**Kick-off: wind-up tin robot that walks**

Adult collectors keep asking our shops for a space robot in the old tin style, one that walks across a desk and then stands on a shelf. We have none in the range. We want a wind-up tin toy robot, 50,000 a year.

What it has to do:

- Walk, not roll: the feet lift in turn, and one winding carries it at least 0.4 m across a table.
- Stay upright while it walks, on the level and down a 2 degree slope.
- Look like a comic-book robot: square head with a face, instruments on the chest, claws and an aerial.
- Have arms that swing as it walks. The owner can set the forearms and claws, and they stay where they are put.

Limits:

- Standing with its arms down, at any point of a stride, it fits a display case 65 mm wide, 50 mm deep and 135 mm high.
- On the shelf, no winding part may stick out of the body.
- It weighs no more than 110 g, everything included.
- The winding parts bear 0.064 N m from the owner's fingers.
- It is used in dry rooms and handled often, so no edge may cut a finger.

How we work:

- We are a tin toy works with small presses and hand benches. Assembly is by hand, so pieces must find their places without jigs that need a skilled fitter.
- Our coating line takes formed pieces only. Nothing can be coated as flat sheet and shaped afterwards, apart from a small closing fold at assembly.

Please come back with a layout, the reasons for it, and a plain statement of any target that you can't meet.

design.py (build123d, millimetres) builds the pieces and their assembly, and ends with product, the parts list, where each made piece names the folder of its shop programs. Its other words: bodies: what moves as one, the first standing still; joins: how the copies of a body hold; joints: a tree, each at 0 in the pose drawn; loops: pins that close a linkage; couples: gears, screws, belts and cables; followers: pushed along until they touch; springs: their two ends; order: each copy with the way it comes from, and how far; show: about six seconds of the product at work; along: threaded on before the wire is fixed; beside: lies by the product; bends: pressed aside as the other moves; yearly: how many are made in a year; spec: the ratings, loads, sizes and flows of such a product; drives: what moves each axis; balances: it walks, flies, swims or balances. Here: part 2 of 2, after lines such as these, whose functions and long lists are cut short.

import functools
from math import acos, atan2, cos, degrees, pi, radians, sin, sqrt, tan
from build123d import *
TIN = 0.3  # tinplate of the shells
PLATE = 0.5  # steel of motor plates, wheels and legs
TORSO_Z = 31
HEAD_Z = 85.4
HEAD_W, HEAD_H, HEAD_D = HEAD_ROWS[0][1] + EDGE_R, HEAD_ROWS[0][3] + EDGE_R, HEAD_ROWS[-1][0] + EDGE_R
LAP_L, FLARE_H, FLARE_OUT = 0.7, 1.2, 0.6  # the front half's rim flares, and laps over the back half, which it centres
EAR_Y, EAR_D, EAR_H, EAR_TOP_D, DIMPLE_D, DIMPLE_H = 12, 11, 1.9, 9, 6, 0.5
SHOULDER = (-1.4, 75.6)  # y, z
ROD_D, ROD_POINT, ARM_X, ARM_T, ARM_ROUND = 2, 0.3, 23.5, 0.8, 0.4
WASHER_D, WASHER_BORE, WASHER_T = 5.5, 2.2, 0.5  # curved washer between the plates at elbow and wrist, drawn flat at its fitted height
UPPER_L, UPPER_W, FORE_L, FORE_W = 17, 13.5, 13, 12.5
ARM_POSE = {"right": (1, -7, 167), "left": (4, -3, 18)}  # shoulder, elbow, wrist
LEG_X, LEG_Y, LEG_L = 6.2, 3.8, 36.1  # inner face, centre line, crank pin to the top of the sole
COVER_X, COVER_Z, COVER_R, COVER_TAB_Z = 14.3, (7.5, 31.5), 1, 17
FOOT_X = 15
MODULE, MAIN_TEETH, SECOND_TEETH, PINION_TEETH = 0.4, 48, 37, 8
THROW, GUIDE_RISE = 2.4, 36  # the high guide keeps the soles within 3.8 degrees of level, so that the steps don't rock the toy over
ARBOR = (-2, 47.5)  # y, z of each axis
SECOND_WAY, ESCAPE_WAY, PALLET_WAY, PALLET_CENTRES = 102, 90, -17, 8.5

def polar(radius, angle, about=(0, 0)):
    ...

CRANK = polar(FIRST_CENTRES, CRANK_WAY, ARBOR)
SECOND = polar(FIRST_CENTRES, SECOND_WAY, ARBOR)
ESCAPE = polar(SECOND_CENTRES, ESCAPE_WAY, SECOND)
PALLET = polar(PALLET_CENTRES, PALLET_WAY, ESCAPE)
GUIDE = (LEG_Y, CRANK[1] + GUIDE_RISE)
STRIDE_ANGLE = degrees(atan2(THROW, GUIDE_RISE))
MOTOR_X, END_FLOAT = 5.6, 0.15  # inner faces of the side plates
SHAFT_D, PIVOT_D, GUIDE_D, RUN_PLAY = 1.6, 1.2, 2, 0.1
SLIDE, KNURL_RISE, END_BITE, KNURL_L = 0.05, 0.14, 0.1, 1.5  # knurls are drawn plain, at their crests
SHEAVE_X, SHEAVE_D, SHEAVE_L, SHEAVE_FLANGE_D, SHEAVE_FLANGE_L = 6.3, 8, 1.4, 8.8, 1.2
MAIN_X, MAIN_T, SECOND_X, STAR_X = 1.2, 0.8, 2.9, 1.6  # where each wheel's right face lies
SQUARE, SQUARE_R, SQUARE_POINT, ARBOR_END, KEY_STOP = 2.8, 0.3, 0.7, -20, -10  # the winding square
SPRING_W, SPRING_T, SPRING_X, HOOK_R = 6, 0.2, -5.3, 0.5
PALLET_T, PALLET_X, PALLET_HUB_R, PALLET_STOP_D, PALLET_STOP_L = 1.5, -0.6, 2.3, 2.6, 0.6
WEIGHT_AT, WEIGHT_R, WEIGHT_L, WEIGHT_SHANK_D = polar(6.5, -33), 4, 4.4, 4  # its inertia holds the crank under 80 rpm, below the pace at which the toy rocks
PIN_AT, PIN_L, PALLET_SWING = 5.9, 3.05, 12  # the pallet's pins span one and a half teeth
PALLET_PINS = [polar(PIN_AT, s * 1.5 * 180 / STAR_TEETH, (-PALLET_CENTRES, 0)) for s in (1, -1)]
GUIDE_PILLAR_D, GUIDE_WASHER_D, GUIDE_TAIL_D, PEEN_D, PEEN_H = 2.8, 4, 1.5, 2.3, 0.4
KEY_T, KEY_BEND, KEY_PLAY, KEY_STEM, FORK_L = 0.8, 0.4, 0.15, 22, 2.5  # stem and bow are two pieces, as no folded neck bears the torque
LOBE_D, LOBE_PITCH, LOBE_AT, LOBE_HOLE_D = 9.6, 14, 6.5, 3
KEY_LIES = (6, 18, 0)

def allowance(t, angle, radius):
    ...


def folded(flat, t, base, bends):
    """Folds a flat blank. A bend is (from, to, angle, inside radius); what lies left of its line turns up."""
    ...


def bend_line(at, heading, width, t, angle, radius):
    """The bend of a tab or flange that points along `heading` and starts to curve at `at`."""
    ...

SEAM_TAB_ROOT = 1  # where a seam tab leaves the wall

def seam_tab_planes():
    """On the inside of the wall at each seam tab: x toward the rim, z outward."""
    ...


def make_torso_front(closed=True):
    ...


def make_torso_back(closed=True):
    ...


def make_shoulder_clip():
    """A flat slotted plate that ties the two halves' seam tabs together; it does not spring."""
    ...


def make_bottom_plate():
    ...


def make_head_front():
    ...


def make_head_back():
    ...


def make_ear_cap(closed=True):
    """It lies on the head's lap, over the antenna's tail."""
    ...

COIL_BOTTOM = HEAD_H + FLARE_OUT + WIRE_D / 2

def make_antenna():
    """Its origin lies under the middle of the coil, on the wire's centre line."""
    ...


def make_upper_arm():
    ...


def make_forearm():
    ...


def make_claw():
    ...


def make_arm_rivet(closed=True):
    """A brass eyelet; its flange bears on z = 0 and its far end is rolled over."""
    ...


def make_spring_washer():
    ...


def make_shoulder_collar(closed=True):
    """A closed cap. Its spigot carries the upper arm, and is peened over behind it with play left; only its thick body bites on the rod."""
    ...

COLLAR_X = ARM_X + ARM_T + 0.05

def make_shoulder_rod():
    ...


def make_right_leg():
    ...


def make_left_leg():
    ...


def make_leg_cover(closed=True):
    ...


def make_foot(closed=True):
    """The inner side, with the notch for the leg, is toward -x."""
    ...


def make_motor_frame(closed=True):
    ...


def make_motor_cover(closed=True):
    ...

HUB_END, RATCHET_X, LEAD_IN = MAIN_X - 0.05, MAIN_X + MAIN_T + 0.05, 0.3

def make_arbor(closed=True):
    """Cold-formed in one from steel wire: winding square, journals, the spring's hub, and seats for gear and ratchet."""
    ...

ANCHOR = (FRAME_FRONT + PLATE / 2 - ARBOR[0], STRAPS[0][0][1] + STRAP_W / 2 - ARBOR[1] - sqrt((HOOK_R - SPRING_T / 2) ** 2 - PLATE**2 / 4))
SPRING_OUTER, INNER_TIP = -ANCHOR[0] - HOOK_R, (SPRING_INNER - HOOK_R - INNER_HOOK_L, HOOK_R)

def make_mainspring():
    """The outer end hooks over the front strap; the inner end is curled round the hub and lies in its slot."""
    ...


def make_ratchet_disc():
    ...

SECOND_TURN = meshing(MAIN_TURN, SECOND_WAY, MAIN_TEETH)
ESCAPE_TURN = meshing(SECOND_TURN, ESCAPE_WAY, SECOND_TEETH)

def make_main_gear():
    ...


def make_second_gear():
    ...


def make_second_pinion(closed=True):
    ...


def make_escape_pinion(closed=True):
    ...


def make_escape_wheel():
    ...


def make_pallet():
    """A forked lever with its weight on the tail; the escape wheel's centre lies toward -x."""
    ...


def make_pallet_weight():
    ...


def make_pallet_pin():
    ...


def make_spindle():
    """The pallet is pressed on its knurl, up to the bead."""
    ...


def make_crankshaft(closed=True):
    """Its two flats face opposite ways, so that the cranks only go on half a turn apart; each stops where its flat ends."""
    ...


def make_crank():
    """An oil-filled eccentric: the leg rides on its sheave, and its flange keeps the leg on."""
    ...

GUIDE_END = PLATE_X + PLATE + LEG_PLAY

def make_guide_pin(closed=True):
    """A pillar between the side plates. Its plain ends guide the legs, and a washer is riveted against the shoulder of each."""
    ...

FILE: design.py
def make_guide_washer():
    with BuildPart() as washer:
        with BuildSketch():
            Circle(GUIDE_WASHER_D / 2)
            Circle((GUIDE_TAIL_D + RUN_PLAY) / 2, mode=Mode.SUBTRACT)
        extrude(amount=PLATE)
    return washer.part


# ---- Key
SOCKET = SQUARE + KEY_PLAY


def key_stem_blank():
    """It lies along -x and folds into a square socket over the winding square; two notches make a fork for the bow."""
    quarter, flat = allowance(KEY_T, 90, KEY_BEND), SOCKET - 2 * KEY_BEND
    length, middle = KEY_STEM + FORK_L, (FORK_L - KEY_STEM) / 2
    with BuildSketch() as blank:
        with Locations((middle, 0)):
            RectangleRounded(length, 4 * (flat + quarter) - 0.1, 0.4)
        with GridLocations(0, 2 * (flat + quarter), 1, 2):
            Rectangle(2 * FORK_L, KEY_T + SLIDE, align=(Align.MIN, Align.CENTER), mode=Mode.SUBTRACT)
    bends = [bend_line((middle, s * y), s * 90, length, KEY_T, 90, KEY_BEND) for y in (1.5 * flat + quarter, flat / 2) for s in (1, -1)]
    return blank.sketch, KEY_T, (middle, 0), bends


def make_key_stem():
    with BuildPart() as stem:
        add(folded(*key_stem_blank()))
    return stem.part


def make_key_bow():
    neck, lobe = SOCKET / 2 + KEY_T, LOBE_PITCH / 2
    with BuildPart() as bow:
        with BuildSketch():
            Polygon((0, -neck), (LOBE_AT - 4, -lobe - 1), (LOBE_AT + 3, -lobe), (LOBE_AT + 3, lobe), (LOBE_AT - 4, lobe + 1), (0, neck), align=None)
            with Locations((LOBE_AT, lobe), (LOBE_AT, -lobe)):
                Circle(LOBE_D / 2)
                Circle(LOBE_HOLE_D / 2, mode=Mode.SUBTRACT)
        extrude(amount=KEY_T)
    return bow.part


# ---- Places. They are in the toy's own frame: z from the soles to the head, y toward its back, x toward its left.
TILT, HEEL = 7.4, 27.34
TOY = Plane((0, 60, HEEL), x_dir=(-1, 0, 0), z_dir=(0, *polar(1, 180 + TILT)))


def on_axis(at, x=0, turn=0, side=1):
    """A piece whose z lies along the axis through (y, z), pointing to that side."""
    return TOY.location * Pos(x, *at) * Rot(turn, 0, 0) * Plane(x_dir=(0, side, 0), z_dir=(side, 0, 0), origin=(0, 0, 0)).location


def shell_place(z, side):
    return TOY.location * Plane((0, 0, z), x_dir=(side, 0, 0), z_dir=(0, -side, 0)).location


def crank_pin(side):
    return CRANK[0] - side * THROW, CRANK[1]


def leg_place(side):
    return on_axis(crank_pin(side), side * LEG_X, -side * STRIDE_ANGLE, side)


def arm_axes(name):
    """Place and angle of shoulder, elbow and wrist."""
    shoulder, elbow, wrist = ARM_POSE[name]
    at_elbow = polar(UPPER_L, shoulder - 90, SHOULDER)
    return (SHOULDER, shoulder), (at_elbow, shoulder + elbow), (polar(FORE_L, shoulder + elbow - 90, at_elbow), shoulder + elbow + wrist)


def arm_place(name, link, side, out):
    at, angle = arm_axes(name)[link]
    return on_axis(at, side * (ARM_X + out), angle, side)


SIDES = (("right", -1), ("left", 1))
FORE_OUT = ARM_T + WASHER_T
FOOT_ON_LEG = Plane((0, -LEG_L, FOOT_X - LEG_X), x_dir=(0, 0, 1), z_dir=(0, 1, 0)).location
KEY_PLACE = Pos(KEY_LIES)
COVER_ON_LEG = Pos(0, COVER_TAB_Z - LEG_L, COVER_X - LEG_X) * Rot(0, 180, 0)

if __name__ == "__main__":
    clip, ear, cover, foot, washer = make_shoulder_clip(), make_ear_cap(), make_leg_cover(), make_foot(), make_spring_washer()
    upper_arm, forearm, claw, rivet, collar = make_upper_arm(), make_forearm(), make_claw(), make_arm_rivet(), make_shoulder_collar()
    crank, pin, guide_washer = make_crank(), make_pallet_pin(), make_guide_washer()
    seam = [shell_place(TORSO_Z, 1) * plane.location * Pos(SEAM_TAB_ROOT, 0, TIN) * Rot(0, 0, 90) for plane in seam_tab_planes()]
    assembly = Compound(children=[
        on_axis((0, 0), -MOTOR_X - PLATE) * make_motor_frame(),  # Motor frame-1
        on_axis((0, 0), MOTOR_X) * make_motor_cover(),  # Motor cover-1
        on_axis(ARBOR) * make_arbor(),  # Arbor-1
        on_axis(ARBOR, SPRING_X) * make_mainspring(),  # Mainspring-1
        on_axis(ARBOR, MAIN_X) * make_main_gear(),  # Main gear-1
        on_axis(ARBOR, RATCHET_X) * make_ratchet_disc(),  # Ratchet disc-1
        on_axis(CRANK) * make_crankshaft(),  # Crankshaft-1
        on_axis(SECOND, 0, SECOND_TURN) * make_second_pinion(),  # Second pinion-1
        on_axis(SECOND, SECOND_X, SECOND_TURN) * make_second_gear(),  # Second gear-1
        on_axis(ESCAPE, 0, ESCAPE_TURN) * make_escape_pinion(),  # Escape pinion-1
        on_axis(ESCAPE, STAR_X, ESCAPE_TURN) * make_escape_wheel(),  # Escape wheel-1
        on_axis(PALLET) * make_spindle(),  # Spindle-1
        on_axis(PALLET, PALLET_X, PALLET_WAY) * make_pallet(),  # Pallet-1
        *[on_axis(PALLET, PALLET_X, PALLET_WAY) * Pos(*at) * pin for at in PALLET_PINS],  # Pallet pin
        on_axis(PALLET, PALLET_X, PALLET_WAY) * Pos(*WEIGHT_AT) * make_pallet_weight(),  # Pallet weight-1
        *[on_axis(crank_pin(s), s * SHEAVE_X, 0, s) * crank for _, s in SIDES],  # Crank
        on_axis(GUIDE) * make_guide_pin(),  # Guide pin-1
        *[on_axis(GUIDE, s * GUIDE_END, 0, s) * guide_washer for _, s in SIDES],  # Guide washer
        leg_place(-1) * make_right_leg(),  # Right leg-1
        leg_place(1) * make_left_leg(),  # Left leg-1
        *[leg_place(s) * COVER_ON_LEG * cover for _, s in SIDES],  # Leg cover
        *[leg_place(s) * FOOT_ON_LEG * foot for _, s in SIDES],  # Foot
        shell_place(TORSO_Z, -1) * make_torso_back(),  # Torso back-1
        shell_place(TORSO_Z, 1) * make_torso_front(),  # Torso front-1
        *[place * clip for place in seam[:2]],  # Shoulder clip
        TOY.location * Pos(0, 0, TORSO_Z - TIN) * make_bottom_plate(),  # Bottom plate-1
        shell_place(HEAD_Z, 1) * make_head_front(),  # Head front-1
        shell_place(HEAD_Z, -1) * make_head_back(),  # Head back-1
        *[on_axis((0, HEAD_Z + EAR_Y), s * (HEAD_W + FLARE_OUT), 0, s) * ear for _, s in SIDES],  # Ear cap
        TOY.location * Pos(0, 0, HEAD_Z + COIL_BOTTOM) * make_antenna(),  # Antenna-1
        on_axis(SHOULDER) * make_shoulder_rod(),  # Shoulder rod-1
        *[on_axis(SHOULDER, s * COLLAR_X, 0, s) * collar for _, s in SIDES],  # Shoulder collar
        *[arm_place(name, 0, s, 0) * upper_arm for name, s in SIDES],  # Upper arm
        *[arm_place(name, 1, s, FORE_OUT) * forearm for name, s in SIDES],  # Forearm
        *[arm_place(name, 2, s, 2 * FORE_OUT) * claw for name, s in SIDES],  # Claw
        *[arm_place(name, link, s, out) * rivet for link, out in ((1, 0), (2, FORE_OUT)) for name, s in SIDES],  # Arm rivet
        *[arm_place(name, link, s, out + ARM_T) * washer for link, out in ((1, 0), (2, FORE_OUT)) for name, s in SIDES],  # Spring washer
        KEY_PLACE * make_key_stem(),  # Key stem-1
        KEY_PLACE * Pos(0, 0, (SOCKET + KEY_T) / 2) * make_key_bow(),  # Key bow-1
    ])

BLUE, RED, NAVY, YELLOW_ZINC = "#9cc3cd paint", "#d8232a paint", "#1f4f96 paint", "#c9b060 zinc steel"
WIRE, BRASS = "cold-heading steel C10C", "brass C260"
STEEL = "steel DC01"
LEFT, RIGHT, BACK, FRONT, UP = (1, 0, 0), (-1, 0, 0), (0, 1, 0), (0, -1, 0), (0, 0, 1)
ELBOW_RANGE = {"right": [-138, 136], "left": [-134, 138]}  # until forearm or claw meets the shoulder collar


def point(*at):
    return [round(v, 4) for v in TOY.from_local_coords(at)]


def direction(way):
    return [round(v, 5) for v in TOY.from_local_coords(way) - TOY.origin]


def piece(name, material, finish, **more):
    return {name: {"folder": name.lower().replace(" ", "_"), "material": material, "finish": finish, **more}}


def hinge(name, on, moves, at, x=0, **more):
    return {"name": name, "type": "hinge", "on": on, "moves": moves, "at": point(x, *at), "axis": direction(LEFT), **more}


def put(copy, way=None, travel=15, **more):
    return {"put": [copy], **({"from": direction(way), "travel": travel} if way else {}), **more}


def group(name, *steps):
    return {"group": name, "steps": list(steps)}


def limb_joints(n, name, s):
    (shoulder, _), (elbow, _), (wrist, _) = arm_axes(name)
    return [
        hinge(f"{name} hip", "crankshaft", f"{name} leg", crank_pin(s), s * LEG_X),
        hinge(f"{name} shoulder", "torso", f"{name} upper arm", shoulder, s * ARM_X, holds_by="hand", posed=True, lifted=True),
        hinge(f"{name} elbow", f"{name} upper arm", f"{name} forearm", elbow, s * ARM_X, range=ELBOW_RANGE[name], holds_by=[f"Spring washer-{n}", f"Forearm-{n}"], lifted=True),
        hinge(f"{name} wrist", f"{name} forearm", f"{name} claw", wrist, s * ARM_X, holds_by=[f"Spring washer-{n + 2}", f"Claw-{n}"]),
    ]


def leg_way(s):
    return 0, *polar(1, 90 - s * STRIDE_ANGLE)


LEGS = {1: "Right leg-1", 2: "Left leg-1"}
LIMBS = [(n, name, s) for n, (name, s) in enumerate(SIDES, 1)]

product = {
    "name": "Wind-up tin walking robot",
    "yearly": 50000,
    "pieces": {
        **piece("Motor frame", STEEL, "zinc steel", set=True),
        **piece("Motor cover", STEEL, "zinc steel", set=True),
        **piece("Arbor", WIRE, "steel", set=True),
        **piece("Mainspring", "spring steel", "blackened steel", flexible=True),
        **piece("Main gear", STEEL, "zinc steel"),
        **piece("Ratchet disc", "spring steel", "blackened steel", flexible=True),
        **piece("Crankshaft", BRASS, "brass", set=True),
        **piece("Second pinion", BRASS, "brass", set=True),
        **piece("Escape pinion", BRASS, "brass", set=True),
        **piece("Spindle", WIRE, "steel"),
        **piece("Second gear", STEEL, "zinc steel"),
        **piece("Escape wheel", STEEL, "zinc steel"),
        **piece("Pallet", STEEL, "zinc steel"),
        **piece("Pallet pin", WIRE, "steel"),
        **piece("Pallet weight", WIRE, "steel"),
        **piece("Crank", "sintered steel", "steel"),
        **piece("Guide pin", BRASS, "brass", set=True),
        **piece("Guide washer", STEEL, "zinc steel"),
        **piece("Right leg", STEEL, YELLOW_ZINC),
        **piece("Left leg", STEEL, YELLOW_ZINC),
        **piece("Leg cover", STEEL, BLUE, set=True),
        **piece("Foot", STEEL, RED, set=True),
        **piece("Torso back", STEEL, BLUE, set=True),
        **piece("Torso front", STEEL, BLUE, set=True),
        **piece("Shoulder clip", STEEL, RED),
        **piece("Bottom plate", STEEL, RED),
        **piece("Head front", STEEL, BLUE),
        **piece("Head back", STEEL, BLUE),
        **piece("Ear cap", STEEL, RED, set=True),
        **piece("Antenna", "spring steel", "blackened steel", flexible=True),
        **piece("Shoulder rod", WIRE, "zinc steel"),
        **piece("Shoulder collar", BRASS, "brass", set=True),
        **piece("Upper arm", STEEL, NAVY),
        **piece("Forearm", STEEL, NAVY),
        **piece("Claw", STEEL, NAVY),
        **piece("Arm rivet", BRASS, "brass", set=True),
        "Spring washer": {"bought": "curved spring washer 2.2 x 5.5 x 0.15, 0.7 high, 10 N at 0.5", "material": "spring steel", "finish": "blackened steel", "grams": 0.02},
        **piece("Key stem", STEEL, "zinc steel"),
        **piece("Key bow", STEEL, "zinc steel"),
    },
    "bodies": {
        "torso": [],
        "main gear": ["Main gear-1"],
        "arbor": ["Arbor-1", "Ratchet disc-1"],
        "crankshaft": ["Crankshaft-1", "Crank-1", "Crank-2"],
        "second shaft": ["Second pinion-1", "Second gear-1"],
        "escape shaft": ["Escape pinion-1", "Escape wheel-1"],
        "pallet": ["Spindle-1", "Pallet-1", "Pallet pin-1", "Pallet pin-2", "Pallet weight-1"],
        **{f"{name} leg": [LEGS[n], f"Leg cover-{n}", f"Foot-{n}"] for n, name, _ in LIMBS},
        **{f"{name} upper arm": [f"Upper arm-{n}", f"Arm rivet-{n}", f"Spring washer-{n}"] for n, name, _ in LIMBS},
        **{f"{name} forearm": [f"Forearm-{n}", f"Arm rivet-{n + 2}", f"Spring washer-{n + 2}"] for n, name, _ in LIMBS},
        **{f"{name} claw": [f"Claw-{n}"] for n, name, _ in LIMBS},
    },
    "joins": [
        ["Motor frame-1", "Motor cover-1", "stake"], ["Motor frame-1", "Torso back-1", "stake"], ["Motor cover-1", "Torso back-1", "stake"],
        ["Arbor-1", "Ratchet disc-1", "stake"],
        ["Second pinion-1", "Second gear-1", "stake"], ["Escape pinion-1", "Escape wheel-1", "stake"],
        *[[part, "Pallet-1", "press"] for part in ("Spindle-1", "Pallet pin-1", "Pallet pin-2", "Pallet weight-1")],
        # The rod bites in the frame and passes through the cover too, which holds it square
        ["Shoulder rod-1", "Motor frame-1", "press"],
        *[[half, clip, "stake"] for half in ("Torso front-1", "Torso back-1") for clip in ("Shoulder clip-1", "Shoulder clip-2", "Bottom plate-1")],
        *[[f"Ear cap-{n}", half, "stake"] for n in (1, 2) for half in ("Head front-1", "Head back-1")],
        ["Key stem-1", "Key bow-1", "weld"],
        ["Antenna-1", "Head front-1", "snap"], ["Antenna-1", "Head back-1", "snap"],
        *[join for n in (1, 2) for join in (
            ["Crankshaft-1", f"Crank-{n}", "stake"], ["Guide pin-1", f"Guide washer-{n}", "stake"],
            [f"Leg cover-{n}", LEGS[n], "stake"], [f"Foot-{n}", LEGS[n], "stake"], ["Shoulder rod-1", f"Shoulder collar-{n}", "press"],
            # A rivet is free in both its plates, and goes with the inner one
            [f"Arm rivet-{n}", f"Upper arm-{n}", "stake"], [f"Arm rivet-{n + 2}", f"Forearm-{n}", "stake"])],
    ],
    "joints": [
        hinge("crank", "torso", "crankshaft", CRANK),
        # The arbor runs in the plates and the main gear rides on it. The ratchet lets it wind one way only, until the spring is tight
        hinge("main gear", "torso", "main gear", ARBOR),
        hinge("winding", "main gear", "arbor", ARBOR),
        hinge("second shaft", "torso", "second shaft", SECOND),
        hinge("escape wheel", "torso", "escape shaft", ESCAPE),
        hinge("pallet", "torso", "pallet", PALLET, range=[-PALLET_SWING, PALLET_SWING]),
        *[joint for limb in LIMBS for joint in limb_joints(*limb)],
    ],
    "loops": [{"between": [f"{name} leg", "torso"], "type": "slot", "at": point(s * LEG_X, *GUIDE), "axis": direction(LEFT), "along": direction(leg_way(s))} for _, name, s in LIMBS],
    "couples": [
        {"follows": "main gear", "drive": "crank", "ratio": -PINION_TEETH / MAIN_TEETH, "between": ["Main gear-1", "Crankshaft-1"]},
        {"follows": "second shaft", "drive": "main gear", "ratio": -MAIN_TEETH / PINION_TEETH, "between": ["Second pinion-1", "Main gear-1"]},
        {"follows": "escape wheel", "drive": "second shaft", "ratio": -SECOND_TEETH / PINION_TEETH, "between": ["Escape pinion-1", "Second gear-1"]},
    ],
    "followers": [{"joint": "pallet", "between": ["Pallet pin-2", "Escape wheel-1"], "toward": -1}],
    "bends": [["Ratchet disc-1", "Main gear-1"]],
    "springs": [{"copy": "Mainspring-1", "from": ["torso", point(SPRING_X + SPRING_W / 2, ARBOR[0] + ANCHOR[0], ARBOR[1] + ANCHOR[1])],
                 "to": ["arbor", point(SPRING_X + SPRING_W / 2, ARBOR[0] + INNER_TIP[0], ARBOR[1] + INNER_TIP[1])]}],
    "order": [
        put("Motor frame-1"),  # it lies in a nest, whose holes hold the shafts upright until the cover is on
        put("Mainspring-1", LEFT, 20),  # it comes coiled in a keeper ring, and is pushed out of that between the guards
        group("barrel", put("Arbor-1"), put("Main gear-1", LEFT), put("Ratchet disc-1", LEFT)),
        put("@barrel", LEFT, 35),
        put("Crankshaft-1", LEFT, 25),
        put("Guide pin-1", LEFT, 25),
        group("pallet", put("Spindle-1"), put("Pallet-1", RIGHT), put("Pallet pin-1", RIGHT), put("Pallet pin-2", RIGHT), put("Pallet weight-1", RIGHT)),
        put("@pallet", LEFT, 25),
        group("escape shaft", put("Escape pinion-1"), put("Escape wheel-1", RIGHT)),
        put("@escape shaft", LEFT, 25),
        group("second shaft", put("Second pinion-1"), put("Second gear-1", LEFT)),
        put("@second shaft", LEFT, 25),
        put("Motor cover-1", LEFT),
        *[step for n, name, s in LIMBS for step in (
            group(f"{name} leg", put(LEGS[n]), put(f"Leg cover-{n}", (s, 0, 0), 25), put(f"Foot-{n}", leg_way(s), 90), put(f"Crank-{n}", (s, 0, 0), 20)),
            put(f"@{name} leg", (s, 0, 0), 30),
            put(f"Guide washer-{n}", (s, 0, 0), 20))],
        put("Shoulder rod-1", RIGHT, 60),
        put("Torso back-1", BACK, 30),
        group("head", put("Head back-1"), put("Head front-1", FRONT), put("Antenna-1", UP, 20), put("Ear cap-1", RIGHT), put("Ear cap-2", LEFT)),
        put("@head", FRONT, 40),
        put("Torso front-1", FRONT, 30),
        put("Shoulder clip-1", (1, 0, 1)),
        put("Shoulder clip-2", (-1, 0, 1)),
        put("Bottom plate-1", path=[direction((0, 0, -5)), direction((0, -30, 0))]),
        *[step for n, name, s in LIMBS for step in (
            group(f"{name} arm", put(f"Upper arm-{n}"), put(f"Shoulder collar-{n}", (s, 0, 0)),
                  put(f"Arm rivet-{n}", (-s, 0, 0)), put(f"Spring washer-{n}", (s, 0, 0)), put(f"Forearm-{n}", (s, 0, 0)),
                  put(f"Arm rivet-{n + 2}", (-s, 0, 0)), put(f"Spring washer-{n + 2}", (s, 0, 0)), put(f"Claw-{n}", (s, 0, 0))),
            put(f"@{name} arm", (s, 0, 0)))],
        group("key", put("Key stem-1"), {"put": ["Key bow-1"], "from": [1, 0, 0], "travel": 10}),
        {"put": ["@key"], "from": [1, 0, 0], "travel": 50},
    ],
    "show": [
        {"move": {"right shoulder": -50, "right wrist": -167}, "seconds": 0.6},
        {"move": {"winding": 360}, "seconds": 0.8},
        {"move": {"crank": 720, "right shoulder": 0, "left shoulder": -25}, "seconds": 1.6, "steady": True},
        {"move": {"crank": 1440, "right shoulder": -25, "left shoulder": 0}, "seconds": 1.6, "steady": True},
        {"move": {"crank": 2160, "right shoulder": 0, "left shoulder": -25}, "seconds": 1.6, "steady": True},
        {"move": {"left shoulder": 0, "right elbow": -75, "left elbow": -75, "left wrist": -45}, "seconds": 0.8},
    ],
    # The mainspring is the only supply, and there are no electrics. It gives 54 N mm wound and 17 when the toy stops, and is
    # stepped up 1:6 to the crank. One winding makes about 47 steps, or 0.45 m in 30 s.
    # The spring's fixed end is on the frame, and the drive passes through ratchet and main gear
    "drives": [{"joint": "crank", "by": ["Mainspring-1", "Arbor-1"], "rated": 0.004, "peak": 0.0079, "speed": 455}],
    "spec": {"size": [60, 120, None], "grams": 96,
             "loads": [{"joint": "winding", "newton_metres": 0.064}]},
    "balances": True,
    "beside": ["Key stem-1", "Key bow-1"],
}
